Hand-over note after the visit to a film-lending library chain

They lend films by post and need a video cassette for half-inch home recorders to IEC 60774. Their complaints are slack, dusty or fingered tape. Volume is 10 million a year. The aim is $1.20 ex works, loaded with tape.

**Fixed by the recorder**
- Outside 187 x 103 x 25 mm, each within 0.5 mm.
- Reel centres 90 mm apart, 47.5 mm from the rear. Tape 12.7 mm wide, 0.019 mm thick, wound on a 26 mm diameter and played at 33.35 mm/s.
- On the centreline: a 6.35 mm brake hole 19 mm from the rear, and an 11 mm opening for the end-of-tape lamp at 78 mm.
- A 4 mm locating hole and slot, 165 mm apart, 89 mm from the rear.
- All other interfaces follow the standard.

**What it must do**
- Play at least 110 minutes.
- Weigh no more than 260 g, to stay in the postal band.
- Keep the tape from loosening in the post. The reels must be free once the recorder's 3 mm brake pin has risen 5 mm.
- Press each reel down with 1 to 4 N when the spindle lifts it 1 mm.
- Let its door be lifted 90 degrees, and shut and lock it again unaided. The recorder's side probe unlocks it with at most 1 N and 2.5 mm of travel.
- Keep a finger on the shut door off the tape.
- Show the borrower how much tape is left, and let the library block recording.
- Survive 20 N from a fingertip on the open door, 30 N from a pen in the brake hole or on the side release, and 50 N from a thumb on the middle of the top.
- Open with a hand tool and close again five times, so that staff can splice a broken tape.

**Maker**
A plastics moulder with one automatic assembly line, 60 cassettes a minute, fed mainly from above. Any moulded face stripped along the mould's opening direction needs at least 0.5 degree of draft.

# The design

## What the recorder leaves free

The outline, the reel positions and the tape are fixed. I can choose how the height is shared out, how the reels are locked, how the tape is guided and how the case is closed.

At 33.35 mm/s, 110 minutes take 220 m of tape. I wind 248 m, which plays for 124 minutes. All of it on one reel has a radius of √(13² + 248,000 × 0.019/π) = 40.9 mm. The flanges are 89 mm across, which leaves 1 mm between their rims. Their brake notches reach in to 43 mm, 2.1 mm outside the full pack.

The walls are 1.5 mm thick, but 0.9 mm round the reels. The outside has about 53,000 mm² of face, so 2.5 mm walls would add 53,000 × 1 × 1.04 mg = 55 g. That would take the estimated 230 g to 285 g, over the postal limit.

## Choices weighed

| Question | Alternative | Why it loses | Chosen |
|---|---|---|---|
| Locking the reels | Friction pad, 1 N at 44 mm radius | 0.3 × 1 × 44 = 13 N mm. A full pack (84 g, 7.7 × 10⁻⁵ kg m²) slips at 170 rad/s², which is under 1 g at the rim | Sprung pawls in teeth |
| Winding face | Drafted 0.5 degree, one pull | The radius changes by 0.12 mm over 13.9 mm, so the tape winds on a cone | Cylinder formed by two slides |
| Tape guides | Moulded posts | 0.17 mm of taper over 19.5 mm | Cut tube on posts |
| Seeing the tape | Whole top clear | Clear polystyrene is brittle, and the top also takes screws and door pivots | Two clear windows in a tough top |
| Closing the case | Welded seam | It must be broken to splice a tape | Five screws |

## Reels held down but free to turn

Between the flanges there are 13.9 mm at the hub for 12.7 mm tape. The reel rests on a ring on the floor, and a low cone centres it within 0.4 mm.

A 0.3 mm steel leaf under the top presses on a button at each reel's axis. Its arms are 29 mm long and are bent 3.5 degrees further than they sit, so they are deflected by 29 × tan 3.5° = 1.8 mm. With an effective width of 20 mm, the stiffness is 3 × 190,000 × 0.045/29³ = 1.05 N/mm. That gives 1.9 N at rest and 2.9 N at 1 mm of lift. Ribs in the top end the lift at 1.8 mm.

## Locked in the post, free at 5 mm

Each lower flange has 60 notches. A pawl's square face stops the reel from unwinding. The ramp on its other side lets slack be wound in.

One lever releases both pawls. Its foot lies over the brake hole, and its horn pushes both pawl tails to the rear. The lever can swing 66 degrees. The foot's end then stands 17.1 mm from the rear, and the 3 mm pin's flank is at 17.5 mm, so the pin slides past.

The horn is curved so that the tails bear well above the axle and can push the lever back. I estimate that it would stick only above a friction of 0.47. Acetal on acetal has 0.3 to 0.4.

## Tape across the front

From the supply reel the tape passes a polished pin, where a film flap presses on it. It then turns round a steel sleeve, crosses two bridges behind the door, turns round a second sleeve and passes a roller.

The tape runs 0.8 mm behind the door. A pressed door meets sills below the tape after 0.3 mm and eaves above it after 0.5 mm.

The end sensor's light leaves the lamp tube through two notches and reaches the sides through 3.5 mm openings. Opaque tape blocks it and clear leader lets it through.

## A door that locks itself

The door turns on two pivots in lugs of the top. A torsion spring shuts it. The latch hangs from an axle near the top, and its tooth stands in a notch of the door's right ear. The side button is on the same plate, 14 mm below the axle. It moves 2.0 mm at its middle and 2.3 mm at its lower edge before the latch meets its stops.

The latch spring gives 0.67 N at 6 mm from the axle, so the button needs 0.67 × 6/14 = 0.3 N, rising to about 0.4 N.

The stops hang from the top, and kerbs on the base back their feet against a pen. Under the label recess the top would be 1.2 mm thick. A panel makes it 2.0 mm for the thumb and the reel spring, except in two small pockets where the spring's tips rise.

## Materials and making

The price decides the shell material: HIPS costs less than ABS, and the shells are the largest mouldings. It also decides that one design of hub, flange, button, clamp and window serves both sides.

| Pieces | Material | Process and what it asks |
|---|---|---|
| Two shells | HIPS | Injection moulding, vertical opening; 0.6 degree draft, side slides |
| Door | ABS | Injection moulding; ears spring over the lugs |
| 2 windows | Clear PS | Polished mould; one thickness, welded in |
| 2 hubs | ABS | Moulded with two slides; seam on a 0.1 mm flat |
| 2 upper flanges | Clear SAN | Polished mould; welded to the hub |
| Buttons, leader clamps, pawls, lever, latch | Acetal | Small moulds; running play |
| Reel spring | 301 spring steel | Progressive stamping; staked on two pegs |
| Pawl, door and latch springs | 301 spring steel | Coiled wire |
| 2 sleeves, supply pin | 304 stainless | Cut from tube and wire, tumbled, polished |
| Roller | Acetal | Cut from extruded tube |
| Flap, label | PET film, self-adhesive paper | Die-cut |

Tape and five 2.9 x 13 mm thread-forming screws are bought. The middle screw locates the shells. The outer four sit in slots with 0.3 mm each way, since the two mouldings shrink differently.

## Order on the line

1. Build the reels: button, flange, weld, then the clamp over the leader.
2. Weld the windows into the top, stake the reel spring, and snap in the door with its spring, long pivot first.
3. Into the base go the pin, flap, lever, pawls, their springs, sleeves and roller. The latch is swung in with its spring.
4. Lay in the reels, joined by one leader. Lower the top and drive the screws from below.
5. Splice and wind the tape into the closed case, and stick on the label.

## Verdicts

The model that follows does not yet have the last of the draft, the seam's lip, the further lean of shut-off faces and the inside radii asked for below. These hold up its release, since the moulds are cut from it.

- **Outside, reels, brake hole:** met; 187 x 103 x 25 mm, 90 mm centres, 26 mm winding diameter, 6.35 mm hole.
- **Lamp and locating holes:** met. Draft would narrow a lamp bore of 11.3 mm to 10.85 mm at the underside, and locating holes of 4 mm to 3.9 mm at the bottom. The lamp's bore is therefore 0.2 mm wider, which gives 10.85 + 0.2 = 11.05 mm at the underside, and the locating hole and slot are 0.1 mm wider, which gives 3.9 + 0.1 = 4.0 mm at the bottom; the cassette sits up to 0.1 mm looser on the recorder's pins for it.
- **Other IEC 60774 interfaces:** to be tested. Spindle ribs, latch position, front openings, the door opener's slot, the end sensor's openings, the locating holes' depth, the guide groove and the record tab are my estimates, to be checked against the standard before the moulds are cut. The opening at the capstan leaves 6.1 mm behind the tape.
- **Playing time:** met, 124 minutes.
- **Mass:** met, 230 g estimated of the 260 g allowed.
- **Tape stays tight:** the toothed brake limits slack to one 6 degree tooth on each reel; drops in the post are to be tested.
- **Brakes free at 5 mm:** to be tested; I estimate 0.4 to 0.6 mm of clearance.
- **Reel load at 1 mm lift:** met, 2.9 N, within 1 to 4 N.
- **Door lift:** met, 109 degrees for the 90 asked.
- **Door shuts and locks:** to be tested. The spring gives about 5.9 N mm at the latch's ramp, which may need 4.7.
- **Side release:** met, 0.4 N and 2.3 mm, against 1 N and 2.5 mm.
- **Finger on the door:** met at the bridges; to be tested between and beside them.
- **Tape left, recording block:** the first is met, by windows open to 43 mm from the reel's axis, past the full pack's 40.9 mm. The second has a break-off tab, but isn't shown until the tab's estimated place is checked.
- **20 N on the open door:** to be tested. I expect the ear's root to yield from about 26 N, a thin margin.
- **30 N pen, 50 N thumb:** to be tested.
- **Five reopenings:** to be tested on the moulded threads.
- **Line and draft:** tall faces have 0.6 degree of draft, and so have the wear buttons, the rims of the upper flanges and the pawls' 6.7 mm deep bores. These bores taper by 2 × 6.7 × tan 0.6° = 0.14 mm, but so do the posts in them, which keeps their 0.3 mm of play. Missed on other short faces: the windows and their openings in the top, the openings of the upper flanges, the brake notches, the latch's plate and the supply pin's seat, among others, have none. All of them must get 0.5 degree, and with it the gap round the windows' welds, the pawls' hold in leaning notches and the supply pin's press fit have to be worked out anew. The latch's swing and the door's snap need their own stations; 60 a minute is to be tested. At that rate 10 million take about 2,780 hours a year, but 248 m of tape must be wound each second, so the number of winders side by side has to be worked out.
- **Price:** not costed; the sum against $1.20 ex works, tape included, is owed before release. HIPS shells and shared pieces serve it; the hub's slides, the cut-tube guides and the screws work against it.

Other weak spots: the shells meet without a stepped lip, so dust is kept out only by the fit. As dusty tape is one of the complaints, the seam must get a lip. Some shut-off faces in the shell and door moulds lean less than 2 degrees, which brings wear and flash; they must lean further. Hubs and shells keep some sharp inside corners, which need radii where they carry load.

design.py (build123d, millimetres) builds the pieces and their assembly, and ends with product, the parts list, where each made piece names the folder of its shop programs. Its other words: bodies: what moves as one, the first standing still; joins: how the copies of a body hold; joints: a tree, each at 0 in the pose drawn; flexible: thin and springy; stops: copies that meet at the end of a range; couples: gears, screws, belts and cables; followers: pushed along until they touch; springs: their two ends; order: each copy with the way it comes from, and how far; show: about six seconds of the product at work; bends: pressed aside as the other moves; in_place: wound, tied or threaded where it sits; yearly: how many are made in a year; spec: the ratings, loads, sizes and flows of such a product; turn: leaves its place by turning. Part 1 of 2:

FILE: design.py
"""Half-inch video cassette. x = 0 is its middle, y = 0 its spine; the door is at +y, the supply reel at -x."""
import math

from build123d import *


# Shells
WIDTH, DEPTH, HEIGHT, CORNER_R, EDGE_BREAK = 187, 103, 25, 5.5, 0.4
SIDE = WIDTH / 2
STEP_Y, NOSE_X, TOP_FRONT = 75.5, 91.5, 91.7  # the top narrows to make room for the door
WALL, RIB, INSIDE_R, DRAFT = 1.5, 1.2, 0.5, 0.6
PLAY, FIT = 0.3, 0.1  # room for what moves, and for what is only located
SLOPE = math.tan(math.radians(DRAFT))
SEAM, DECK, CEILING = HEIGHT / 2, 21.7, HEIGHT - WALL  # the shells meet at SEAM behind the step, at DECK before it
FRONT, LEFT_X = 100.1, -87.8  # the front wall, and the wall beside the door spring
BRIDGES, BRIDGE_Y = ((-49, -22), (8, 37)), 99.5  # the tape passes before them
SILL_Y, SILL_Z, EAVE_Y, EAVE_H = 101.1, 4.8, 100.6, 1  # below and above the tape, they keep a pressed door off it
OPENER_X, OPENER_W, OPENER_Y = 76.5, 4.5, 90  # IEC 60774 slot for the door opener; estimated
LAMP, LAMP_D, BEAM_SLOPE, BEAM_W = (0, 78), 11, math.tan(math.radians(6)), 3.5  # IEC 60774 end sensor; estimated
DATUM, DATUM_D, DATUM_SLOT, DATUM_DEPTH = (82.5, 89), 4, 5, 4  # IEC 60774 blind hole and slot for the locating pins; estimated
GROOVE_W, GROOVE_H = 4, 1.7  # IEC 60774 guide groove, which passes the recorder's wrong-way key; estimated
TAB_X, TAB_W, TAB_DEPTH, TAB_H, TAB_SLOT = -80, 12, 5.5, 9, 1.2  # IEC 60774 record tab; estimated
REAR_SCREW, FRONT_SCREW, MIDDLE_SCREW = (86, 12), (88, 72.5), (0, 68)
SCREWS = [MIDDLE_SCREW, *[(side * x, y) for x, y in (REAR_SCREW, FRONT_SCREW) for side in (-1, 1)]]
SCREW_D, SCREW_L, HEAD_D, HEAD_H, SCREW_SEAT = 2.9, 13, 5.5, 2.4, 9
PILOT_D, LEAD_IN_D, LEAD_IN_H, BOSS_D, SPIGOT_D, SPIGOT_H = 2.4, 3, 1.3, 6.2, 4.7, 1
SCREW_FLOAT = 0.3  # each way along the outer screws' slots, since the two shells shrink differently
DIRECTOR_W, DIRECTOR_H = 0.6, 0.3  # energy directors of the ultrasonic welds, drawn into the piece that they melt into
VESTIGE_H, VESTIGE_W = 0.7, 3  # room for what a pin gate leaves standing

# Top face
GRID_PITCH = 1.5
GRID_GROOVE, GRID_DEPTHS, GRID_MARGIN = 0.55, (0.15, 0.2), 0.5
WINDOW_X, WINDOW_R, WINDOW_H, WINDOW_CORNERS, WINDOW_BEVEL = 47, 44, 47.5, (2, 4), 0.3
WINDOW_T, LEDGE_W, LEDGE_Z = 1.2, 1, 23
TICKS, TICK_W, TICK_L = (15.5, 26, 33.5, 39), 0.7, 2.5  # the pack's radius is read against them
RECESS, LABEL, LABEL_T, LABEL_R = (82, 49), (78, 44.5), 0.1, 3
RELIEF, RELIEF_TAPER = 0.3, 40  # of label recess, ticks and arrow

# Reels
REEL_X, REEL_Y, HUB_R, RIM_R, FLANGE_R = 45, 47.5, 13, 11.6, 44.5  # the IEC 60774 hub is 26 across
REELS = SUPPLY, TAKEUP = (-REEL_X, REEL_Y), (REEL_X, REEL_Y)
REEL_TURN = 150  # as the reels stand; each has its leader clamp on its own +x
WINDOW_PLACES = [Location(SUPPLY, 180), Location(TAKEUP)]
REEL_PLACES = [place * Rot(Z=REEL_TURN) for place in WINDOW_PLACES]
TEETH, NOTCH_W, NOTCH_DEPTH = 60, 2.4, 1.5  # of the brake
OPENINGS, OPENING_W, OPENING_R, SPOKES = ((11.5, 21.5), (26, 37)), 15.5, 1.5, 3
HUB_FOOT, FLANGE_Z, FLARE, HUB_FLOOR, HUB_DECK, RIM_Z, FLANGE_T, FLANGE_SPIGOT = 0.2, 3.6, 0.45, 4.8, 17.7, 18.7, 0.9, 0.6
DIRECTOR_TAPER, STUD_D, STUD_TOP, DOWEL, DOWEL_D = 30, 1.8, 19.5, (6, 0), 1.6  # the stud takes the button, the dowel keys the flange
SOCKET_R, SPLINES, SPLINE_R, SPINDLE_HOLE_R = 8.5, 9, 7, 16  # IEC 60774 spindle drive; estimated
COLLAR_H, CONE_H, RING_R, REEL_GAP, REEL_WALL, GUARD_ANGLES = 2.9, 0.8, 19.5, 1.2, 0.9, (-55, -25)
REEL_FLOAT, RUNNING_FLOAT, LIFT, LIFT_STOP_R = 0.4, 1, 1.8, 40  # a reel's room at rest, and on the spindle that lifts it
BUTTON_D, BUTTON_COLLAR, BUTTON_COLLAR_H, BUTTON_TOP = 3.6, 5.6, 0.8, 21.1
CHANNEL_W, CHANNEL_R, CLAMP_H, CLAMP_TOE, CLAMP_LIP, CLAMP_T = 12.4, 9.5, 13, 8.4, 9.3, 0.85
BARB, SQUEEZE, LEADER_T = 0.3, 0.1, 0.04  # each leg of the leader clamp catches and presses by so much
CHANNEL_FLOOR = CLAMP_TOE - 2 * FIT  # room under the clamp's toes, to press its barbs past the lips

# Openings for an IEC 60774 recorder's capstan and loading guides. The outer two end at the reel walls,
# which leave 6.1 behind the tape at the capstan and 6.3 to 12 at the supply side; estimated
CUTOUTS = [
    [(BRIDGES[1][1], FRONT), (BRIDGES[1][1], REEL_Y), (51.5, REEL_Y), (51.5, FRONT)],
    [(BRIDGES[0][1], FRONT), (BRIDGES[0][1], 85), (0, 85), (BRIDGES[1][0], 94), (BRIDGES[1][0], FRONT)],
    [(-78.5, FRONT), (-78.5, 96), (-64.5, 85), (BRIDGES[0][0], REEL_Y), (BRIDGES[0][0], FRONT)]]

# Tape and its guides
TAPE_W, FILM_T = 12.7, 0.019  # IEC 60774 half-inch tape, two hours long
SUPPLY_R, TAKEUP_R = 36.5, 22.5
TAPE_T = 0.1  # the free run is drawn thicker than the film
TAPE_Z = (HUB_FLOOR + RIM_Z) / 2
SLEEVES, ROLLER, PIN = ((-83, 97.7), (55, 97.7)), (59.5, 93.3), (-78, 82.5)  # the tape wraps each, from full reel to empty
GUIDE_D, GUIDE_L, SLEEVE_BORE, ROLLER_BORE, GUIDE_POST_TOP, STUB_Z, STUB_LEAD = 5, 19.5, 4, 3, 18.5, 19, 0.6
GUIDE_POSTS = [(SLEEVES, SLEEVE_BORE - PLAY), ([ROLLER], ROLLER_BORE - PLAY)]
PIN_D, PIN_L, PIN_Z, PIN_SEAT_TOP, PIN_PRESS, FUNNEL = 2.5, 22, 0.8, 4.5, 0.03, 0.8
FLAP_L, FLAP_H, FLAP_T, FLAP_R, FLAP_HOLE, FLAP_HOLE_AT = 14, 14, 0.2, 1, 4.2, (-1.3, 0.7)
FLAP_TURN, FLAP_RIB, FLAP_PRESS = 25, (7, 12), 0.4  # about the pin, along the tape, and into it
FLAP_PLACE = Location(PIN, FLAP_TURN) * Pos(PIN_D / 2 + TAPE_T - FLAP_PRESS)

# Reel spring
PANEL_W, PANEL_Y, PANEL_Z = 83, (20, 73), 22.7  # the top is thicker under the label, where it carries the spring
LEAF_T, LEAF_W, LEAF_TIP_R, LEAF_FLAT, LEAF_BEND_R, LEAF_FREE = 0.3, 24, 3, 16, 1.5, 3.5
LEAF_EDGE = [(18, LEAF_W / 2), (46.6, 3.5)]
TIP_ROOM_X, TIP_ROOM_W = 34, 14  # the panel is relieved where the lifted tips rise
LEAF_ANGLE = math.degrees(math.atan((PANEL_Z - LEAF_T - BUTTON_TOP) / (REEL_X - LEAF_FLAT)))
PEGS, PEG_D, PEG_HOLE, STAKE_D, STAKE_H = [(0, -5), (0, 5)], 2.4, 2.6, 4, 0.7

# Door
DOOR_Y, PIVOT_Y, EAR_R, DOOR_T, DOOR_CORNER_R, DOOR_EDGE_R = 92, 82.3, 5, 1.5, 1.5, 1.2
ARROW_Y, ARROW_W, ARROW_H, ARROW_DOT = 96.5, 7.5, 3.8, 1.2
PIVOT_Z, PIVOT_D, SPRING_SEAT_D, DOOR_BOTTOM, DOOR_UNDERCUT, DOOR_OPEN = HEIGHT - EAR_R, 3, 4.4, 0.6, 1, 109
DOOR_FRONT_T, SEAT_FOOT_D, SEAT_FOOT_L = 1.7, 5.8, 0.55  # the foot spreads the long pivot's load into its ear
EAR_EDGE = [(77.5, 13.5), (86, 9.5), (90, DOOR_BOTTOM)]
LUG, LUG_D, LUG_L, PAD_D = (78.5, 15), 1.8, 1.8, 2.5  # the lug takes the door spring's leg
BRACES, BRACE_Z = [((-85.5, 73), (-82.5, 88)), ((85.5, 72), (80.7, 82.5)), ((88, 74), (88, 77.2))], 15  # stiffen the top where the pivots bear on it
PIVOT, EAR_X = (PIVOT_Y, PIVOT_Z), SIDE - DOOR_T
PIVOT_SPANS = (EAR_X, NOSE_X - WALL - PLAY), (-EAR_X, LEFT_X + WALL + PLAY)
EYES, EYE_W, EYE_LEAD = (NOSE_X - PLAY - WALL / 2, LEFT_X + WALL / 2), 7, 0.8  # lugs under the top, into which the pivots are sprung
DOOR_PINS = [  # from x, to x, place, diameter
    *[(*span, PIVOT, PIVOT_D) for span in PIVOT_SPANS], (-EAR_X, LUG_L - EAR_X, LUG, LUG_D),
    (-EAR_X, LEFT_X - PLAY, PIVOT, SPRING_SEAT_D), (-EAR_X, SEAT_FOOT_L - EAR_X, PIVOT, SEAT_FOOT_D)]

# Door latch
LATCH_X, LATCH_Y0, LATCH_Y1, LATCH_Z, LATCH_T, LATCH_SWING, LATCH_FITTING_SWING = 86.8, 80, 98, 4, 1.6, 8, 19
KEY, KEY_REACH, KEY_DIP, BUTTON_Y, TOOTH_Y, TOOTH_ROOM, RAMP = 4, 6.4, 1.2, 82.5, 96, 0.8, (3.4, 1.8)  # IEC 60774 release button, and the tooth; estimated
COIL_Y, COIL_Z, COIL_SEAT, COIL_D, COIL_WIRE, COIL_TURNS, COIL_FREE = 93, 14, 78.5, 3.2, 0.25, 7, 11
COIL_L, PILLAR_Y = LATCH_X - LATCH_T / 2 - COIL_SEAT, LATCH_Y0 - PLAY - RIB
STOP_W, STOP_Z, KERB_W, KERB_TOP = 4, 2, 2.5, 3.5  # stops hang from the top behind button and tooth; kerbs of the base back their feet
STOP_X = Vector(-LATCH_T / 2, LATCH_Z - PIVOT_Z).rotate(Axis.Z, -LATCH_SWING).X + LATCH_X + (CEILING - LATCH_Z) * SLOPE
PORTS = [  # openings in the side walls: side, y, z, width, height
    *[(side, LAMP[1] + (NOSE_X - WALL) * BEAM_SLOPE, SEAM, BEAM_W, BEAM_W) for side in (-1, 1)],
    *[(1, y, LATCH_Z + (KEY - KEY_DIP) / 2, KEY + 2 * PLAY, KEY + KEY_DIP + 2 * PLAY) for y in (BUTTON_Y, TOOTH_Y)]]

# Reel brake
RELEASE, RELEASE_D = (0, 19), 6.35  # IEC 60774 hole for the recorder's brake pin
LEVER_Y, LEVER_Z, LEVER_W, LEVER_FOOT, LEVER_SWING, AXLE_D = 11.5, 3, 8, 10.5, 66, 2.6  # the foot swings aside, and the pin slides past it
HORN_CENTRE, HORN_R, HORN_FROM, HORN_ARC = (3.8, 2.4), 6.3, 166, -52  # curved, so that the pawls always bear above the axle and can push it back
PAWL, PAWL_KNEE, PAWL_END, PAWL_TOOTH, PAWL_TIP, PAWL_SWING = (18, 6.5), (9.5, 7.7), 2.5, 37, 2.7, 19
PAWL_Z, PAWL_TOP, PAWL_PEG_TOP, PAWL_BOSS_Z, ARM, POST_D, POST_TOP = 2.3, 9, 14.5, 11.4, 1.6, 3.2, 13.5
PAWL_POSTS = [(-PAWL[0], PAWL[1]), PAWL]
CHEEK_X, CHEEK_TOP = LEVER_W / 2 + PLAY + WALL / 2, 2 * LEVER_Z - WALL


def drafted(z0, z1, mode=Mode.ADD):
    """Extrudes the open sketch from z0 to z1, narrowing by the mould's draft."""
    prisms = extrude(amount=z1 - z0, mode=Mode.PRIVATE).solids()
    lean = math.copysign(DRAFT, z1 - z0)
    add([Pos(Z=z0) * p.draft(p.faces().filter_by(Plane.XY, reverse=True), Plane.XY, lean) for p in prisms], mode=mode)


def box(x0, x1, y0, y1, mode=Mode.ADD):
    """A rectangle between its four edges."""
    with Locations(((x0 + x1) / 2, (y0 + y1) / 2)):
        Rectangle(abs(x1 - x0), abs(y1 - y0), mode=mode)


def discs(places, d, mode=Mode.ADD):
    with Locations(*places):
        Circle(d / 2, mode=mode)


def bar(a, b, width):
    """A round-ended bar from a to b."""
    SlotCenterPoint((Vector(a) + Vector(b)) / 2, b, width)


def tangent(a, ra, b, rb):
    """Where a taut line leaves circle a and meets circle b; a radius is positive if the line goes round it anticlockwise."""
    span = Vector(b) - Vector(a)
    right = span.normalized().rotate(Axis.Z, -90 - math.degrees(math.asin((rb - ra) / span.length)))
    return Vector(a) + right * ra, Vector(b) + right * rb


def base_plan(inset=0):
    with BuildSketch() as plan:
        box(-SIDE, SIDE, 0, STEP_Y)
        fillet(plan.vertices().group_by(Axis.Y)[0], CORNER_R)
        Polygon((-NOSE_X, STEP_Y), (NOSE_X, STEP_Y), (NOSE_X, FRONT), (LEFT_X, FRONT), (LEFT_X, STEP_Y + NOSE_X + LEFT_X), align=None)
        box(OPENER_X - OPENER_W, OPENER_X, OPENER_Y, FRONT, Mode.SUBTRACT)
        for cutout in CUTOUTS:
            Polygon(*cutout, align=None, mode=Mode.SUBTRACT)
        discs(REELS, 2 * (FLANGE_R + REEL_GAP + (inset or REEL_WALL)))  # the wall is thinner round the reels
        if inset:
            offset(amount=-inset)
    return plan.sketch


def bridges(y0, y1, beyond=0):
    for x0, x1 in BRIDGES:
        box(x0 - beyond, x1 + beyond, y0, y1)


def datums(wall=0):
    """The locating hole and slot."""
    discs([(-DATUM[0], DATUM[1])], DATUM_D + 2 * wall)
    with Locations(DATUM):
        SlotOverall(DATUM_SLOT + 2 * wall, DATUM_D + 2 * wall)


def top_plan(inset=0):
    with BuildSketch() as plan:
        box(inset - SIDE, SIDE - inset, inset, STEP_Y - inset)
        fillet(plan.vertices().group_by(Axis.Y)[0], CORNER_R - inset)
        box(inset - NOSE_X, NOSE_X - inset, STEP_Y - inset, TOP_FRONT - inset)
    return plan.sketch


def door_plan():
    with BuildSketch() as plan:
        box(-SIDE, SIDE, STEP_Y, DEPTH)
        fillet(plan.vertices().group_by(Axis.Y)[-1], DOOR_CORNER_R)
    return plan.sketch


def window_plan(inset=0):
    """The right window, about its reel's axis."""
    with BuildSketch() as plan:
        Circle(WINDOW_R - inset)
        box(WINDOW_X - REEL_X + inset, SIDE, inset - WINDOW_H / 2, WINDOW_H / 2 - inset, Mode.INTERSECT)
        for end, radius in zip((0, -1), WINDOW_CORNERS):
            fillet(plan.vertices().filter_by(lambda v: abs(v.Y) > 1).group_by(Axis.X)[end], radius - inset)
    return plan.sketch


def spigot_plan():
    """The ring by which the upper flange is centred in the hub and welded to it."""
    with BuildSketch() as plan:
        Circle(RIM_R - FIT)
        Circle(RIM_R - FIT - FLANGE_T, mode=Mode.SUBTRACT)
    return plan.sketch


def boss_plan(d, web):
    """The five screw bosses, their ties to the walls, and a guard behind each reel."""
    (x, y), centre, guard = REAR_SCREW, Vector(TAKEUP), FLANGE_R + REEL_GAP
    with BuildSketch() as plan:
        discs([TAKEUP], 2 * (guard + RIB))
        discs([TAKEUP], 2 * guard, Mode.SUBTRACT)
        Polygon(TAKEUP, *[centre + Vector(DEPTH, 0).rotate(Axis.Z, a) for a in GUARD_ANGLES], align=None, mode=Mode.INTERSECT)
        bar(REAR_SCREW, centre + (Vector(x, y) - centre).normalized() * (guard + RIB), RIB)
        box(x - RIB / 2, x + RIB / 2, WALL / 2, y)
        box(x, SIDE - WALL / 2, y - RIB / 2, y + RIB / 2)
        box(FRONT_SCREW[0], SIDE - WALL / 2, FRONT_SCREW[1] - web, STEP_Y - WALL / 2)
        mirror(about=Plane.YZ)
        discs(SCREWS, d)
    return plan.sketch


def screw_slots(d):
    """Round at the middle screw, which locates the shells; at the outer four, slots that point at it."""
    discs([MIDDLE_SCREW], d)
    for at in map(Vector, SCREWS[1:]):
        way = (at - MIDDLE_SCREW).normalized() * SCREW_FLOAT
        bar(at - way, at + way, d)


def grid():
    """The V-grooves of the top's square grid; they stop short of windows and label."""
    with BuildPart() as plain:
        with BuildSketch(Plane.XY.offset(HEIGHT)):
            with Locations(*WINDOW_PLACES):
                add(window_plan(-GRID_MARGIN))
            with Locations((0, REEL_Y)):
                RectangleRounded(RECESS[0] + GRID_MARGIN, RECESS[1] + GRID_MARGIN, LABEL_R)
        extrude(amount=WALL, both=True)
    for plane, span, depth in zip((Plane.XZ, Plane.YZ.shift_origin((0, TOP_FRONT / 2, 0))), (WIDTH, TOP_FRONT), GRID_DEPTHS):
        with BuildPart() as grooves:
            with BuildSketch(plane):
                with GridLocations(GRID_PITCH, 0, int(span / GRID_PITCH) - 1, 1):
                    Polygon((-GRID_GROOVE, HEIGHT + depth), (0, HEIGHT - depth), (GRID_GROOVE, HEIGHT + depth), align=None)
            extrude(amount=DEPTH, both=True)
            add(plain.part, mode=Mode.SUBTRACT)
        yield grooves.part

def make_lower_shell():
    with BuildPart() as shell:
        with BuildSketch():
            add(base_plan())
            bridges(BRIDGE_Y, SILL_Y)
        drafted(DECK, 0)
        chamfer(shell.edges().group_by(Axis.Z)[0], EDGE_BREAK)
        with BuildSketch():
            add(base_plan(WALL))
        drafted(DECK, WALL, Mode.SUBTRACT)
        fillet(shell.faces().filter_by(Plane.XY).sort_by(Axis.Z)[1].edges(), INSIDE_R)
        with BuildSketch():
            (left, y), (right, _) = SLEEVES
            box(-SIDE, left + GUIDE_D + WALL, y - GUIDE_D / 2, DEPTH)  # the tape's way out
            box(right - GUIDE_D, right + GUIDE_D, y - GUIDE_D / 2, DEPTH)  # and in
        drafted(DECK, WALL, Mode.SUBTRACT)
        with BuildSketch():
            bridges(BRIDGE_Y, DEPTH, WALL)
        drafted(DECK, SILL_Z, Mode.SUBTRACT)
        with BuildSketch():
            box(-WIDTH, WIDTH, -DEPTH, STEP_Y + PLAY)
        drafted(DECK, SEAM, Mode.SUBTRACT)

        # Screw bosses, counterbored from below, with sockets for the upper shell
        with BuildSketch():
            add(boss_plan(HEAD_D + 2 * RIB, BOSS_D / 2))
            screw_slots(HEAD_D + 2 * RIB)
        drafted(WALL, SEAM)
        with BuildSketch():
            screw_slots(HEAD_D + PLAY + FIT)
        drafted(0, SCREW_SEAT, Mode.SUBTRACT)
        for d, depth in ((SCREW_D + PLAY, SEAM - SCREW_SEAT), (SPIGOT_D + 2 * FIT, SPIGOT_H + FIT)):
            with BuildSketch():
                screw_slots(d)
            drafted(SEAM, SEAM - depth, Mode.SUBTRACT)

        # The record tab hangs between two slots before its pocket, to be broken off
        with BuildSketch():
            box(TAB_X - RIB, TAB_X + TAB_W + RIB, WALL / 2, TAB_DEPTH + RIB)
        drafted(WALL, TAB_H + RIB)
        with BuildSketch():
            box(TAB_X, TAB_X + TAB_W, -WALL, TAB_DEPTH)
            box(TAB_X + TAB_SLOT, TAB_X + TAB_W - TAB_SLOT, -WALL, RIB, Mode.SUBTRACT)
        drafted(0, TAB_H, Mode.SUBTRACT)

        # Spindle holes with their collars, whose cones centre the reels at rest; brake hole, notched lamp tube, guide groove
        with BuildSketch(Plane.XY.offset(WALL)):
            discs(REELS, 2 * (RING_R - RIB - REEL_FLOAT))
        extrude(amount=CONE_H, taper=45)
        with BuildSketch():
            discs(REELS, 2 * (SPINDLE_HOLE_R + RIB))
        drafted(0, COLLAR_H)
        with BuildSketch():
            discs(REELS, 2 * SPINDLE_HOLE_R)
            discs([RELEASE], RELEASE_D)
        drafted(0, COLLAR_H, Mode.SUBTRACT)
        with BuildSketch():
            discs([LAMP], LAMP_D + 2 * RIB + PLAY)
        drafted(WALL, DECK)
        with BuildSketch():
            discs([LAMP], LAMP_D + PLAY + 2 * FIT)  # draft narrows it to just over LAMP_D at the underside
        drafted(DECK, 0, Mode.SUBTRACT)
        with BuildSketch():
            for x in (-LAMP_D, LAMP_D):
                bar(LAMP, (x, LAMP[1] + LAMP_D * BEAM_SLOPE), BEAM_W)
        drafted(DECK, SEAM - BEAM_W / 2, Mode.SUBTRACT)
        with BuildSketch():
            box(-GROOVE_W / 2, GROOVE_W / 2, LAMP[1], FRONT)
        drafted(0, GROOVE_H, Mode.SUBTRACT)

        # Blind sockets for the locating pins, tied to the nearest walls, with lead-ins
        with BuildSketch():
            datums(RIB)
            for x0, x1 in ((LEFT_X + WALL / 2, -DATUM[0]), (OPENER_X + WALL / 2, DATUM[0])):
                box(x0, x1, DATUM[1] - DATUM_D / 2, DATUM[1] + DATUM_D / 2)
        drafted(WALL, SILL_Z)
        with BuildSketch():
            datums(FIT / 2)  # draft narrows them to DATUM_D at the bottom
        drafted(0, DATUM_DEPTH, Mode.SUBTRACT)
        chamfer(shell.edges(Select.LAST).group_by(Axis.Z)[0], EDGE_BREAK)

        # Seat for the supply pin, posts for sleeves, roller and pawls
        with BuildSketch():
            discs([PIN], PIN_D + 2 * RIB)
        drafted(WALL, PIN_SEAT_TOP)
        with Locations((*PIN, PIN_SEAT_TOP)):
            Hole((PIN_D - PIN_PRESS) / 2, PIN_SEAT_TOP - PIN_Z)
        with BuildSketch():
            discs(PAWL_POSTS, POST_D + RIB)
        drafted(0, PAWL_Z)
        for places, d, top in (*[(*posts, GUIDE_POST_TOP) for posts in GUIDE_POSTS], (PAWL_POSTS, POST_D, POST_TOP)):
            with BuildSketch():
                discs(places, d)
            drafted(WALL, top)

        # Cheeks with pockets for the release lever's axle
        with BuildSketch():
            with Locations((0, LEVER_Y)):
                Rectangle(2 * CHEEK_X + WALL + 2 * RIB, AXLE_D + PLAY + 2 * RIB)
                Rectangle(2 * CHEEK_X + WALL, AXLE_D + PLAY, mode=Mode.SUBTRACT)
                Rectangle(2 * CHEEK_X - WALL, LEVER_Y, mode=Mode.SUBTRACT)
        drafted(0, CHEEK_TOP)

        # Rib and end stop for the pressure flap, which stands on the left socket; kerbs of the latch's stops, its pillar, seat of its spring
        with BuildSketch():
            for y in (BUTTON_Y, TOOTH_Y):
                box(STOP_X - STOP_W - KERB_W, STOP_X - STOP_W, y - KEY / 2, y + KEY / 2)
        drafted(0, KERB_TOP)
        with BuildSketch():
            with Locations(FLAP_PLACE):
                box(FLAP_T, FLAP_T + WALL, *FLAP_RIB)
                box(-PLAY, FLAP_T + WALL, FLAP_RIB[1], FLAP_RIB[1] + RIB)
            box(LATCH_X - PIVOT_D - PLAY, NOSE_X - WALL / 2, PILLAR_Y - PLAY, PILLAR_Y + RIB)
            box(OPENER_X + WALL / 2, COIL_SEAT + RIB, COIL_Y - COIL_D, FRONT - WALL / 2)
        drafted(WALL, DECK)
        with BuildSketch():
            box(COIL_SEAT - FIT, LATCH_X, COIL_Y - (COIL_D + PLAY) / 2, COIL_Y + (COIL_D + PLAY) / 2)
        drafted(DECK, COIL_Z - COIL_D / 2, Mode.SUBTRACT)

        # Notches for the top's lugs and the latch's axle, openings in the sides
        with BuildSketch():
            for x, outer in zip(EYES, (SIDE, -SIDE)):
                box(x - math.copysign(WALL / 2 + PLAY, x), outer, PIVOT_Y - EYE_W / 2 - FIT, PIVOT_Y + EYE_W / 2 + FIT)
        drafted(DECK, PIVOT_Z - EYE_W / 2 - FIT, Mode.SUBTRACT)
        with BuildSketch(Plane.XZ.offset(-DEPTH)):
            bar((LATCH_X, PIVOT_Z), (LATCH_X, HEIGHT), PIVOT_D + PLAY)
        extrude(amount=DEPTH - STEP_Y, mode=Mode.SUBTRACT)
        for side, y, z, width, height in PORTS:
            with Locations((side * SIDE, y, z)):
                Box(2 * (SIDE + LEFT_X + WALL + PLAY), width, height, mode=Mode.SUBTRACT)
    return shell.part


def make_upper_shell(joined=True):
    """As staked, or as moulded."""
    with BuildPart() as shell:
        with BuildSketch():
            add(top_plan())
        drafted(SEAM, HEIGHT)
        chamfer(shell.edges().group_by(Axis.Z)[-1], EDGE_BREAK)
        with BuildSketch():
            add(top_plan(WALL))
        drafted(SEAM, CEILING, Mode.SUBTRACT)
        fillet(shell.faces().filter_by(Plane.XY).sort_by(Axis.Z)[1].edges(), INSIDE_R)
        with BuildSketch():  # the base's tall walls take over before the step
            box(-NOSE_X - FIT, NOSE_X + FIT, STEP_Y - PLAY, DEPTH)
        drafted(SEAM, CEILING, Mode.SUBTRACT)

        # Rim on the base's front walls, shelf under the door, eaves over the bridges, lugs for the pivots
        with BuildSketch():
            add(base_plan())
            add(base_plan(WALL), mode=Mode.SUBTRACT)
            box(LEFT_X, NOSE_X, TOP_FRONT - WALL, FRONT)
            box(LATCH_X - PIVOT_D, NOSE_X, PILLAR_Y, PILLAR_Y + RIB)
            box(EYES[0] - WALL / 2, NOSE_X, PILLAR_Y, PIVOT_Y + EYE_W / 2)
            box(PLAY - NOSE_X, NOSE_X - PLAY, STEP_Y - RIB, DEPTH, Mode.INTERSECT)
        drafted(DECK, CEILING)
        with BuildSketch():
            bridges(BRIDGE_Y, EAVE_Y)
        drafted(DECK, DECK + EAVE_H)
        with BuildSketch() as eyes:
            with Locations(*[(x, PIVOT_Y) for x in EYES]):
                Rectangle(WALL, EYE_W)
            front = eyes.vertices().group_by(Axis.Y)[-1].sort_by(Axis.X)
            chamfer([front[0], front[-1]], EYE_LEAD)
        drafted(DECK, PIVOT_Z - EYE_W / 2)
        for x0, x1 in PIVOT_SPANS:
            with BuildSketch(Plane.YZ.offset(x0)):
                discs([PIVOT], PIVOT_D + PLAY)
            extrude(amount=x1 - x0, mode=Mode.SUBTRACT)

        # Window openings with their ledges, label recess
        for inset, z0, z1, mode in ((-LEDGE_W, LEDGE_Z, CEILING, Mode.ADD), (0, HEIGHT - WINDOW_T, HEIGHT, Mode.SUBTRACT), (LEDGE_W, LEDGE_Z, HEIGHT, Mode.SUBTRACT)):
            with BuildSketch(Plane.XY.offset(z0)):
                with Locations(*WINDOW_PLACES):
                    add(window_plan(inset))
            extrude(amount=z1 - z0, mode=mode)
        with BuildSketch(Plane.XY.offset(HEIGHT)):
            with Locations((0, REEL_Y)):
                RectangleRounded(*RECESS, LABEL_R)
        extrude(amount=-RELIEF, taper=RELIEF_TAPER, mode=Mode.SUBTRACT)

        # Each ledge carries an energy director, and dips under the window's gate at the middle of its arch
        with BuildSketch(Plane.XY.offset(HEIGHT - WINDOW_T)):
            with Locations(*WINDOW_PLACES):
                add(window_plan((LEDGE_W - DIRECTOR_W) / 2) - window_plan((LEDGE_W + DIRECTOR_W) / 2))
        extrude(amount=DIRECTOR_H, taper=RELIEF_TAPER)
        for inset, width, z, mode in ((-LEDGE_W, VESTIGE_W + 2 * RIB, LEDGE_Z, Mode.ADD), (0, VESTIGE_W, HEIGHT - WINDOW_T, Mode.SUBTRACT)):
            with BuildSketch(Plane.XY.offset(z)):
                with Locations(*WINDOW_PLACES):
                    Circle(WINDOW_R - inset)
                    Circle(WINDOW_R - LEDGE_W, mode=Mode.SUBTRACT)
                box(-SIDE, SIDE, REEL_Y - width / 2, REEL_Y + width / 2, Mode.INTERSECT)
                box(-REEL_X, REEL_X, 0, DEPTH, Mode.SUBTRACT)
            extrude(amount=VESTIGE_H, both=True, mode=mode)

        # Panel for the reel spring, stops over the reels; screw bosses with braces, spigots, pilot holes and lead-ins
        with BuildSketch():
            box(-PANEL_W / 2, PANEL_W / 2, *PANEL_Y)
        drafted(CEILING, PANEL_Z)
        with BuildSketch():
            for side in (-1, 1):
                box(side * TIP_ROOM_X, side * WINDOW_X, REEL_Y - TIP_ROOM_W / 2, REEL_Y + TIP_ROOM_W / 2)
        drafted(PANEL_Z, CEILING, Mode.SUBTRACT)
        with BuildSketch():
            for x, y in REELS:
                box(x - RIB / 2, x + RIB / 2, WALL / 2, y - LIFT_STOP_R)
                box(x - RIB / 2, x + RIB / 2, y + LIFT_STOP_R, TOP_FRONT - WALL / 2)
        drafted(CEILING, RIM_Z + FLANGE_T + LIFT)
        with BuildSketch():
            for brace in BRACES:
                bar(*brace, RIB)
        drafted(CEILING, BRACE_Z)
        with BuildSketch():
            add(boss_plan(BOSS_D, PLAY))
        drafted(CEILING, SEAM)
        with BuildSketch():
            discs(SCREWS, SPIGOT_D)
        drafted(SEAM, SEAM - SPIGOT_H)
        with BuildSketch():
            discs(SCREWS, PILOT_D)
        drafted(SEAM - SPIGOT_H, CEILING, Mode.SUBTRACT)
        with BuildSketch():
            discs(SCREWS, LEAD_IN_D)
        drafted(SEAM - SPIGOT_H, SEAM - SPIGOT_H + LEAD_IN_H, Mode.SUBTRACT)

        # Bosses over the pawls, funnel for the supply pin, stubs in sleeves and roller
        for places, bore, z in ((PAWL_POSTS, POST_D, PAWL_BOSS_Z), ([PIN], PIN_D + 2 * FIT, DECK - RIB)):
            with BuildSketch():
                discs(places, bore + 2 * RIB)
                discs(places, bore, Mode.SUBTRACT)
            drafted(CEILING, z)
        chamfer(shell.edges(Select.LAST).group_by(Axis.Z)[0].sort_by(SortBy.LENGTH)[0], FUNNEL)
        with BuildSketch():
            for places, d in GUIDE_POSTS:
                discs(places, d)
        drafted(DECK, STUB_Z)
        chamfer(shell.edges(Select.LAST).group_by(Axis.Z)[0], STUB_LEAD)

        # Ribs that shut the lever's pockets, and stops for lever and latch
        toe = Vector(LEVER_FOOT - RIB, ARM + WALL - LEVER_Z).rotate(Axis.Z, LEVER_SWING) + (LEVER_Y, LEVER_Z)
        face = toe.X + (CEILING - toe.Y) * SLOPE
        with BuildSketch():
            for x in (-CHEEK_X, CHEEK_X):
                box(x - WALL / 2, x + WALL / 2, LEVER_Y - AXLE_D, face)
        drafted(CEILING, CHEEK_TOP)
        with BuildSketch():
            box(-CHEEK_X, CHEEK_X, face - WALL, face)
        drafted(CEILING, toe.Y)
        with BuildSketch():
            for y in (BUTTON_Y, TOOTH_Y):
                box(STOP_X - STOP_W, STOP_X, y - WALL / 2, y + WALL / 2)
        drafted(CEILING, STOP_Z)

        # Pegs of the reel spring
        with Locations(*[(x, REEL_Y + y, PANEL_Z) for x, y in PEGS]):
            Cylinder(PEG_D / 2, LEAF_T + STAKE_H * (1 if joined else (STAKE_D / PEG_D) ** 2), align=(Align.CENTER, Align.CENTER, Align.MAX))
            if joined:
                with Locations((0, 0, -LEAF_T - STAKE_H / 2)):
                    Cylinder(STAKE_D / 2, STAKE_H)

        for grooves in grid():
            add(grooves, mode=Mode.SUBTRACT)
    return shell.part


def make_door():
    with BuildPart() as door:
        with BuildSketch():
            add(door_plan())
        drafted(DOOR_BOTTOM, HEIGHT)
        with BuildSketch(Plane.YZ):  # the ears' outline
            Polygon((PIVOT_Y - EAR_R, PIVOT_Z), *EAR_EDGE, (DEPTH, DOOR_BOTTOM), (DEPTH, HEIGHT), (PIVOT_Y, HEIGHT), align=None)
            discs([PIVOT], 2 * EAR_R)
        extrude(amount=SIDE, both=True, mode=Mode.INTERSECT)
        fillet([e for e in door.edges() if e.center().Z > PIVOT_Z and (abs(e.center().X) > EAR_X or e.center().Y > FRONT)], DOOR_EDGE_R)
        with BuildSketch():
            box(-EAR_X, EAR_X, 0, DEPTH - DOOR_FRONT_T)
        drafted(DOOR_BOTTOM, CEILING + PLAY, Mode.SUBTRACT)
        with BuildSketch(Plane.YZ):  # the strip's rear edge is undercut to swing over the shell
            Polygon((0, CEILING), (DOOR_Y + DOOR_UNDERCUT, CEILING), (DOOR_Y, HEIGHT), (0, HEIGHT), align=None)
        extrude(amount=EAR_X - (CEILING + PLAY - DOOR_BOTTOM) * SLOPE, both=True, mode=Mode.SUBTRACT)
        with BuildSketch(Plane.XY.offset(HEIGHT)):
            Polygon((-ARROW_W / 2, ARROW_Y), (ARROW_W / 2, ARROW_Y), (0, ARROW_Y + ARROW_H), align=None)
        extrude(amount=-RELIEF, taper=RELIEF_TAPER, mode=Mode.SUBTRACT)
        with BuildSketch(Plane.XY.offset(HEIGHT - RELIEF)):
            discs([(0, ARROW_Y + ARROW_H / 3)], ARROW_DOT)
        extrude(amount=RELIEF, taper=RELIEF_TAPER)

        # Pads on which it shuts, pivots, spring seat and lug, notches for the latch and the recorder's key
        with BuildSketch(Plane.XY.offset(CEILING)):
            discs([(x, FRONT - PAD_D) for x in (-LATCH_X, LATCH_X)], PAD_D)
        extrude(amount=PLAY)
        for x0, x1, place, d in DOOR_PINS:
            with BuildSketch(Plane.YZ.offset(x0)):
                discs([place], d)
            extrude(amount=x1 - x0)
        chamfer([e for e in door.edges().filter_by(GeomType.CIRCLE) for _, x in PIVOT_SPANS if (e.arc_center - (x, *PIVOT)).length < FIT], EDGE_BREAK)
        with BuildSketch(Plane.YZ.offset(NOSE_X)):
            with Locations((TOOTH_Y, 0)):
                Trapezoid(KEY + 2 * TOOTH_ROOM, LATCH_Z + KEY + PLAY, 89, align=(Align.CENTER, Align.MIN))
        extrude(amount=SIDE - NOSE_X, mode=Mode.SUBTRACT)
        with BuildSketch():
            box(-GROOVE_W / 2, GROOVE_W / 2, FRONT, DEPTH + WALL)
        drafted(0, GROOVE_H, Mode.SUBTRACT)
    return door.part


def make_window():
    with BuildPart() as window:
        with BuildSketch():
            add(window_plan(FIT))
        extrude(amount=WINDOW_T)
        chamfer(window.edges().group_by(Axis.Z)[-1], WINDOW_BEVEL)
        with BuildSketch(Plane.XY.offset(WINDOW_T)):
            with Locations(*[(r, 0) for r in TICKS]):
                SlotOverall(TICK_L, TICK_W, rotation=90)
        extrude(amount=-RELIEF, taper=RELIEF_TAPER, mode=Mode.SUBTRACT)
    return window.part


def make_label():
    with BuildPart() as label:
        with BuildSketch():
            RectangleRounded(*LABEL, LABEL_R)
        extrude(amount=LABEL_T)
    return label.part

def make_hub():
    half = CHANNEL_W / 2
    with BuildPart() as hub:
        with BuildSketch(Plane.XY.offset(HUB_FLOOR)):  # no draft, since tape cannot wind on a cone; a flat keeps the mould's seam off the tape
            Circle(HUB_R)
            box(-FLANGE_R, FIT - HUB_R, -HUB_R, HUB_R, Mode.SUBTRACT)
        extrude(amount=RIM_Z - HUB_FLOOR)
        with BuildSketch():
            Circle(RIM_R)
        drafted(RIM_Z, HUB_DECK, Mode.SUBTRACT)
        with BuildSketch(Plane.XZ):  # the flange falls away from the tape toward its rim
            Polygon((0, FLANGE_Z), (RING_R + PLAY, FLANGE_Z), (FLANGE_R, FLANGE_Z - FLARE), (FLANGE_R, HUB_FLOOR - FLARE), (HUB_R + PLAY, HUB_FLOOR), (0, HUB_FLOOR), align=None)
        revolve(axis=Axis.Z)
        with BuildSketch():
            with PolarLocations(FLANGE_R, TEETH):
                Rectangle(2 * NOTCH_DEPTH, NOTCH_W)
        extrude(amount=HUB_FLOOR, mode=Mode.SUBTRACT)

        # Ridge that melts into the upper flange's spigot, stud and dowel
        with BuildSketch(Plane.XY.offset(HUB_DECK)):
            add(spigot_plan())
        extrude(amount=RIM_Z - FLANGE_SPIGOT - HUB_DECK + DIRECTOR_H, taper=DIRECTOR_TAPER)
        with BuildSketch():
            Circle(STUD_D / 2)
            discs([DOWEL], DOWEL_D)
        drafted(HUB_DECK, STUD_TOP)

        # Dust ring, levelling ring, hollow, ribbed spindle socket
        for radius, z in ((SPINDLE_HOLE_R - RUNNING_FLOAT, HUB_FOOT), (RING_R, WALL)):
            with BuildSketch():
                Circle(radius)
                Circle(radius - RIB, mode=Mode.SUBTRACT)
            drafted(FLANGE_Z, z)
        with BuildSketch():
            Circle(HUB_R - RIB)
            Polygon((0, 0), (HUB_R, -HUB_R), (HUB_R, HUB_R), align=None, mode=Mode.SUBTRACT)
        drafted(FLANGE_Z, HUB_DECK - RIB, Mode.SUBTRACT)
        with BuildSketch():
            Circle(SOCKET_R + RIB + FIT)
        drafted(HUB_DECK - RIB, HUB_FOOT)
        with BuildSketch():
            Circle(SOCKET_R)
            with PolarLocations(SOCKET_R, SPLINES):
                Rectangle(2 * (SOCKET_R - SPLINE_R), RIB, mode=Mode.SUBTRACT)
        drafted(HUB_FOOT, HUB_DECK - RIB, Mode.SUBTRACT)

        # Channel in which the leader clamp catches behind two lips
        with BuildSketch():
            box(CHANNEL_FLOOR, RING_R, -half, half)
            box(CHANNEL_FLOOR, CLAMP_LIP + LEADER_T, -half - BARB, half + BARB)
            Circle(CHANNEL_R, mode=Mode.SUBTRACT)
            offset(amount=CLAMP_H / 2 * SLOPE, kind=Kind.INTERSECTION)  # its sizes hold at half height
        drafted(RIM_Z, HUB_FLOOR, Mode.SUBTRACT)
    return hub.part


def make_upper_flange():
    with BuildPart() as flange:
        with BuildSketch():
            Circle(FLANGE_R)
            Circle(BUTTON_D / 2 + FIT, mode=Mode.SUBTRACT)
            discs([DOWEL], DOWEL_D + 2 * FIT, Mode.SUBTRACT)
        drafted(0, FLANGE_T)
        for inner, outer in OPENINGS:
            with BuildSketch() as openings:
                with PolarLocations(0, SPOKES):
                    box(SPLINE_R, FLANGE_R, -OPENING_W / 2, OPENING_W / 2)
                Circle(outer, mode=Mode.INTERSECT)
                Circle(inner, mode=Mode.SUBTRACT)
                fillet(openings.vertices().filter_by(lambda v: abs(v.Y) > FIT), OPENING_R)
            extrude(amount=FLANGE_T, mode=Mode.SUBTRACT)
        with BuildSketch():
            add(spigot_plan())
        drafted(0, -FLANGE_SPIGOT)
    return flange.part


def make_wear_button():
    with BuildPart() as button:
        with BuildSketch():
            Circle(BUTTON_D / 2)
        drafted(0, BUTTON_TOP - HUB_DECK)
        fillet(button.edges().sort_by(Axis.Z)[-1], BUTTON_D / 2 - PLAY)
        with BuildSketch():
            Circle(BUTTON_COLLAR / 2)
        drafted(0, BUTTON_COLLAR_H)
        with BuildSketch():
            Circle(STUD_D / 2 + FIT)
        drafted(0, STUD_TOP + VESTIGE_H - HUB_DECK, Mode.SUBTRACT)  # its domed roof clears the gate on the hub's stud
        fillet(button.edges(Select.LAST).sort_by(Axis.Z)[-1], 2 * PLAY)
    return button.part


def make_leader_clamp():
    """A bow whose barbed legs pinch the leader against the sides of the hub's channel. Drawn unsprung: seated, its crown rises flush with the hub."""
    half, tip = CHANNEL_W / 2 - 2 * FIT, CHANNEL_W / 2 + BARB + SQUEEZE
    with BuildSketch() as hollow:
        Circle(HUB_R - FIT - CLAMP_T)
        box(0, HUB_R, CLAMP_T - half, half - CLAMP_T, Mode.INTERSECT)
    with BuildPart() as clamp:
        for way in (1, -1):
            with BuildSketch():
                Polygon((CLAMP_TOE, 0), (CLAMP_TOE, -half), (CLAMP_LIP - 2 * FIT, -tip), (CLAMP_LIP, -tip), (CLAMP_LIP, -half), (HUB_R, -half), (HUB_R, 0), align=None)
                mirror(about=Plane.XZ)
                Circle(HUB_R - FIT, mode=Mode.INTERSECT)
                add(hollow.sketch, mode=Mode.SUBTRACT)
            drafted(0, way * CLAMP_H / 2)
    return clamp.part


def make_tape_pack(radius):
    return make_tube(2 * radius, 2 * HUB_R, TAPE_W)


def make_tape():
    """The outermost turn on each pack, and the run between them."""
    guides = [(SUPPLY, -SUPPLY_R), (PIN, PIN_D / 2), *[(at, -GUIDE_D / 2) for at in SLEEVES], (ROLLER, GUIDE_D / 2), (TAKEUP, -TAKEUP_R)]
    guides = [(at, r + math.copysign(TAPE_T / 2, r)) for at, r in guides]
    spans = [tangent(*a, *b) for a, b in zip(guides, guides[1:])]
    with BuildPart() as tape:
        with BuildLine() as path:
            for a, b in spans:
                Line(a, b)
            for (a, b), (c, _) in zip(spans, spans[1:]):
                TangentArc(b, c, tangent=b - a)
        with BuildSketch(Plane(spans[0][0], x_dir=(0, 0, 1), z_dir=spans[0][1] - spans[0][0])):
            Rectangle(TAPE_W, TAPE_T)
        sweep(path=path.wire())
        with BuildSketch():
            for at, radius in zip(REELS, (SUPPLY_R, TAKEUP_R)):
                discs([at], 2 * radius + 3 * TAPE_T)
                discs([at], 2 * radius, Mode.SUBTRACT)
        extrude(amount=TAPE_W / 2, both=True)
    return tape.part


def make_leaf_spring():
    # Pressing on the reels, its arms bow by 0.3 to 0.8 mm and stay 0.4 or more off the fully lifted flanges, but they are drawn straight
    knee = Vector(LEAF_FLAT, 0)
    tip = knee + Vector(REEL_X, 0).rotate(Axis.Z, -LEAF_ANGLE)
    with BuildPart() as leaf:
        with BuildSketch(Plane.XZ):
            with BuildLine():
                FilletPolyline((-tip.X, tip.Y), -knee, knee, tip, radius=LEAF_BEND_R + LEAF_T)
                offset(amount=LEAF_T, side=Side.RIGHT)
            make_face()
        extrude(amount=LEAF_W, both=True)
        with BuildSketch() as plan:
            Polygon((0, 0), (0, LEAF_W / 2), *LEAF_EDGE, (LEAF_EDGE[-1][0], 0), align=None)
            mirror(about=Plane.XZ)
            mirror(about=Plane.YZ)
            fillet(plan.vertices(), LEAF_TIP_R)
            discs(PEGS, PEG_HOLE, Mode.SUBTRACT)
        extrude(amount=-HEIGHT, mode=Mode.INTERSECT)
    return leaf.part


def make_right_pawl():
    def in_notch(out, across):
        return Vector(FLANGE_R - NOTCH_DEPTH + 2 * FIT + out, across).rotate(Axis.Z, PAWL_TOOTH * 360 / TEETH) + TAKEUP - PAWL

    knee = Vector(PAWL_KNEE) - PAWL
    with BuildPart() as pawl:
        with BuildSketch():
            Circle(POST_D / 2 + RIB)
            bar((0, 0), in_notch(PAWL_TIP, 0), ARM)
            Polygon(in_notch(0, -ARM / 2), in_notch(PAWL_TIP, -ARM / 2), in_notch(PAWL_TIP, PAWL_TIP), in_notch(0, 0), align=None)  # square face and ramp
            bar((0, 0), knee, ARM)
            bar(knee, (PAWL_END - PAWL[0], knee.Y), ARM)
        drafted(PAWL_Z, PAWL_TOP)
        with BuildSketch(Plane.XY.offset(PAWL_TOP)):  # peg for the spring, higher than its leg can rise or tilt
            discs([knee], RIB)
        extrude(amount=PAWL_PEG_TOP - PAWL_TOP)
        with BuildSketch():  # the bore tapers with its post
            Circle((POST_D + PLAY) / 2)
        drafted(PAWL_Z, PAWL_TOP, Mode.SUBTRACT)
    return pawl.part


def make_left_pawl():
    return mirror(make_right_pawl(), Plane.YZ)


def make_release_lever():
    sole = WALL - LEVER_Z
    horn = CenterArc(HORN_CENTRE, HORN_R, HORN_FROM, HORN_ARC)
    with BuildPart() as lever:
        for way in (1, -1):
            with BuildSketch():
                Circle(-sole)
                box(0, LEVER_FOOT, sole, sole + ARM)
                bar((0, 0), horn @ 0, ARM)
                SlotArc(horn, ARM)
            drafted(0, way * LEVER_W / 2)
            with BuildSketch():
                Circle(AXLE_D / 2)
            drafted(0, way * (CHEEK_X - PLAY + WALL / 2))
    return lever.part


def make_door_latch():
    bottom = LATCH_Z - PIVOT_Z
    keys = [(y, bottom + KEY / 2) for y in (BUTTON_Y, TOOTH_Y)]
    with BuildPart() as latch:
        with BuildSketch():
            box(LATCH_Y0, LATCH_Y1, bottom, 0)
            with Locations((LAMP[1] + LATCH_X * BEAM_SLOPE, SEAM - PIVOT_Z)):  # lets the end sensor's light pass
                RectangleRounded(BEAM_W + RIB, BEAM_W + RIB, RIB, mode=Mode.SUBTRACT)
            with Locations((DATUM[1], SILL_Z - RIB - PIVOT_Z)):  # passes over the locating socket
                RectangleRounded(DATUM_D + 2 * (RIB + 2 * PLAY), 2 * (RIB + 2 * PLAY), 2 * PLAY, mode=Mode.SUBTRACT)
        extrude(amount=LATCH_T / 2, both=True)
        with BuildSketch(Plane.YZ.offset(PILLAR_Y)):
            Circle(PIVOT_D / 2)
        extrude(amount=FRONT - PLAY - PILLAR_Y)
        with BuildSketch():  # button and ramped tooth, cored from behind
            with Locations(*keys):
                Rectangle(KEY, KEY)
        drafted(LATCH_T / 2, KEY_REACH)
        tip = latch.faces().group_by(Axis.Z)[-1].sort_by(Axis.X)[-1]
        chamfer([tip.edges().sort_by(axis)[-1] for axis in (Axis.X, Axis.Y)], *RAMP, reference=tip)
        with BuildSketch():
            discs(keys, KEY - 2 * RIB)
        drafted(-LATCH_T / 2, KEY_REACH / 2, Mode.SUBTRACT)
        with BuildSketch():  # pad that rests on the wall
            discs([((BUTTON_Y + TOOTH_Y) / 2, bottom + KEY)], PAD_D)
        extrude(amount=NOSE_X - WALL - (DECK - LATCH_Z - KEY + PAD_D / 2) * SLOPE - LATCH_X)
        with BuildSketch():  # peg that the spring's end coil grips
            discs([(COIL_Y, COIL_Z - PIVOT_Z)], COIL_D - 2 * COIL_WIRE)
        extrude(amount=-LATCH_T / 2 - RIB)
    return latch.part


class Torsion:
    """A wire spring: from the fixed leg's tip, anticlockwise round the coil, to the moving leg's tip. It sits wound up by preload degrees."""

    def __init__(self, wire, radius, turns, pitch, preload, fixed, moving):
        self.wire, self.radius, self.pitch, self.preload = wire, radius, pitch, preload
        self.start, self.enter = tangent(fixed, 0, (0, 0), radius)
        leave, end = tangent((0, 0), radius, moving, 0)
        self.angle = 360 * turns + math.degrees(math.atan2(leave.Y, leave.X) - math.atan2(self.enter.Y, self.enter.X)) % 360
        self.height = pitch * self.angle / 360
        self.leave, self.end = leave + (0, 0, self.height), end + (0, 0, self.height)


# Wire, coil radius, whole turns, pitch, preload, and the legs' tips about the coil's axis
PAWL_SPRING = Torsion(0.3, 2, 4, 0.35, 60, (-8, WALL + 0.15 - PAWL[1]), Vector(PAWL_KNEE) - PAWL - (RIB, RIB / 2))
DOOR_SPRING = Torsion(0.45, 2.9, 6, -0.47, 80, (7, CEILING - 0.23 - PIVOT_Z), Vector(LUG) - PIVOT + (LUG_D / 2 + 0.3, -LUG_D))


def make_torsion_spring(s):
    with BuildPart() as spring:
        with BuildLine() as path:
            coil = Helix(abs(s.pitch), abs(s.height), s.radius, direction=(0, 0, s.pitch), lefthand=s.pitch < 0, mode=Mode.PRIVATE)
            coil = coil.rotate(Axis.Z, s.enter.get_signed_angle(coil @ 0))
            add(coil)
            leg = Line(coil @ 0 - (coil % 0) * (s.enter - s.start).length, coil @ 0)
            Line(coil @ 1, coil @ 1 + (coil % 1) * (s.end - s.leave).length)
        with BuildSketch(Plane(leg @ 0, z_dir=leg % 0)):
            Circle(s.wire / 2)
        sweep(path=path.wire())
    return spring.part


def make_pawl_spring():
    return make_torsion_spring(PAWL_SPRING)


def make_door_spring():
    return make_torsion_spring(DOOR_SPRING)


def make_tube(outer, bore, length):
    with BuildPart() as tube:
        with BuildSketch():
            Circle(outer / 2)
            Circle(bore / 2, mode=Mode.SUBTRACT)
        extrude(amount=length)
    return tube.part


def make_guide_sleeve():
    return make_tube(GUIDE_D, SLEEVE_BORE, GUIDE_L)


def make_roller():
    return make_tube(GUIDE_D, ROLLER_BORE, GUIDE_L)


def make_latch_spring():
    return make_tube(COIL_D, COIL_D - 2 * COIL_WIRE, COIL_L)


def make_pressure_flap():
    with BuildPart() as flap:
        with BuildSketch():
            RectangleRounded(FLAP_L, FLAP_H, FLAP_R)
            discs([FLAP_HOLE_AT], FLAP_HOLE, Mode.SUBTRACT)
        extrude(amount=FLAP_T)
    return flap.part


def make_supply_pin():
    with BuildPart() as pin:
        Cylinder(PIN_D / 2, PIN_L, align=(Align.CENTER, Align.CENTER, Align.MIN))
        chamfer(pin.edges().filter_by(GeomType.CIRCLE), PIN_D / 10)
    return pin.part


def make_screw():
    with BuildPart() as screw:
        with BuildSketch(Plane.XZ):
            Polygon((0, -SCREW_L), (0.3, -SCREW_L), (SCREW_D / 2, 2.3 - SCREW_L), (SCREW_D / 2, 0), (HEAD_D / 2, 0), (HEAD_D / 2, 1.4), (1.8, HEAD_H), (0, HEAD_H), align=None)
        revolve(axis=Axis.Z)
        with BuildSketch(Plane.XY.offset(HEAD_H)):  # cross recess
            for turn in (0, 90):
                Rectangle(SCREW_D, SCREW_D / 4, turn)
        extrude(amount=-HEAD_H / 2, mode=Mode.SUBTRACT)
    return screw.part


def sideways(x, y, z):
    """Places a piece with its own z along +x."""
    return Pos(x, y, z) * Plane.YZ.location


COIL_BASE = PAWL_TOP + PLAY + FIT
PAWL_SPRING_PLACES = [Pos(*PAWL_POSTS[0], COIL_BASE + PAWL_SPRING.height) * Rot(Y=180), Pos(*PAWL, COIL_BASE)]
DOOR_SPRING_PLACE = sideways(LEFT_X - DOOR_SPRING.wire, *PIVOT)

if __name__ == "__main__":
    window, hub, flange, button, clamp = make_window(), make_hub(), make_upper_flange(), make_wear_button(), make_leader_clamp()
    sleeve, screw, pawl_spring = make_guide_sleeve(), make_screw(), make_pawl_spring()
    assembly = Compound(children=[
        Pos() * make_lower_shell(),  # Lower shell-1
        Pos() * make_upper_shell(),  # Upper shell-1
        Pos() * make_door(),  # Door-1
        *[place * Pos(Z=HEIGHT - WINDOW_T) * window for place in WINDOW_PLACES],  # Window
        Pos(0, REEL_Y, HEIGHT - RELIEF) * make_label(),  # Label-1
        *[place * hub for place in REEL_PLACES],  # Hub
        *[place * Pos(Z=RIM_Z) * flange for place in REEL_PLACES],  # Upper flange
        *[place * Pos(Z=HUB_DECK) * button for place in REEL_PLACES],  # Wear button
        *[place * Pos(Z=HUB_FLOOR + FIT + CLAMP_H / 2) * clamp for place in REEL_PLACES],  # Leader clamp
        Pos(*SUPPLY, TAPE_Z - TAPE_W / 2) * make_tape_pack(SUPPLY_R),  # Supply tape pack-1
        Pos(*TAKEUP, TAPE_Z - TAPE_W / 2) * make_tape_pack(TAKEUP_R),  # Take-up tape pack-1
        Pos(Z=TAPE_Z) * make_tape(),  # Tape-1
        Pos(0, REEL_Y, PANEL_Z) * make_leaf_spring(),  # Leaf spring-1
        Pos(*PAWL_POSTS[0]) * make_left_pawl(),  # Left pawl-1
        Pos(*PAWL) * make_right_pawl(),  # Right pawl-1
        *[place * pawl_spring for place in PAWL_SPRING_PLACES],  # Pawl spring
        sideways(0, LEVER_Y, LEVER_Z) * make_release_lever(),  # Release lever-1
        sideways(LATCH_X, 0, PIVOT_Z) * make_door_latch(),  # Door latch-1
        sideways(COIL_SEAT, COIL_Y, COIL_Z) * make_latch_spring(),  # Latch spring-1
        DOOR_SPRING_PLACE * make_door_spring(),  # Door spring-1
        *[Pos(*at, WALL) * sleeve for at in SLEEVES],  # Guide sleeve
        Pos(*ROLLER, WALL) * make_roller(),  # Roller-1
        Pos(*PIN, PIN_Z) * make_supply_pin(),  # Supply pin-1
        FLAP_PLACE * sideways(0, FLAP_RIB[1] - FLAP_L / 2, SILL_Z + FLAP_H / 2) * make_pressure_flap(),  # Pressure flap-1
        *[Pos(*at, SCREW_SEAT) * Rot(X=180) * screw for at in SCREWS],  # Screw
    ])


def made(name, material, finish, **more):
    return {name: {"folder": name.lower().replace(" ", "_"), "material": material, "finish": finish, **more}}


def wound(radius):
    metres = math.pi * (radius ** 2 - HUB_R ** 2) / FILM_T / 1000
    return {**TAPE, "bought": f"{TAPE['bought']}, {metres:.0f} m with a clear leader"}


def joint(name, at, axis, kind="hinge", **more):
    return {"name": name, "type": kind, "on": "frame", "moves": name, "at": at, "axis": axis, **more}


def stop(name, at, *between):
    return {"joint": name, "at": at, "between": between}


def torsion(copy, place, spring, body):
    return {"copy": copy, "from": ["frame", (place * Pos(spring.start)).position], "to": [body, (place * Pos(spring.end)).position]}


def drop(*copies, way=1):
    return {"put": copies, "from": [0, 0, way], "travel": 30}


BLACK, GLOSS_BLACK, WHITE, STEEL = "#1e2325 plastic", "#0e0f10 plastic", "#ece8dc plastic", "stainless steel"
SPRING_STEEL, ACETAL = "stainless spring steel 301", "acetal (POM)"
TAPE = {"bought": f"video tape {TAPE_W} mm", "material": "PET", "finish": "#17120f plastic"}
PACKS = "Supply tape pack-1", "Take-up tape pack-1"
SIDES = [(1, "supply", "Left", PACKS[0]), (2, "takeup", "Right", PACKS[1])]
LATCH_AXIS = {"at": [LATCH_X, LATCH_Y0, PIVOT_Z], "axis": [0, 1, 0]}
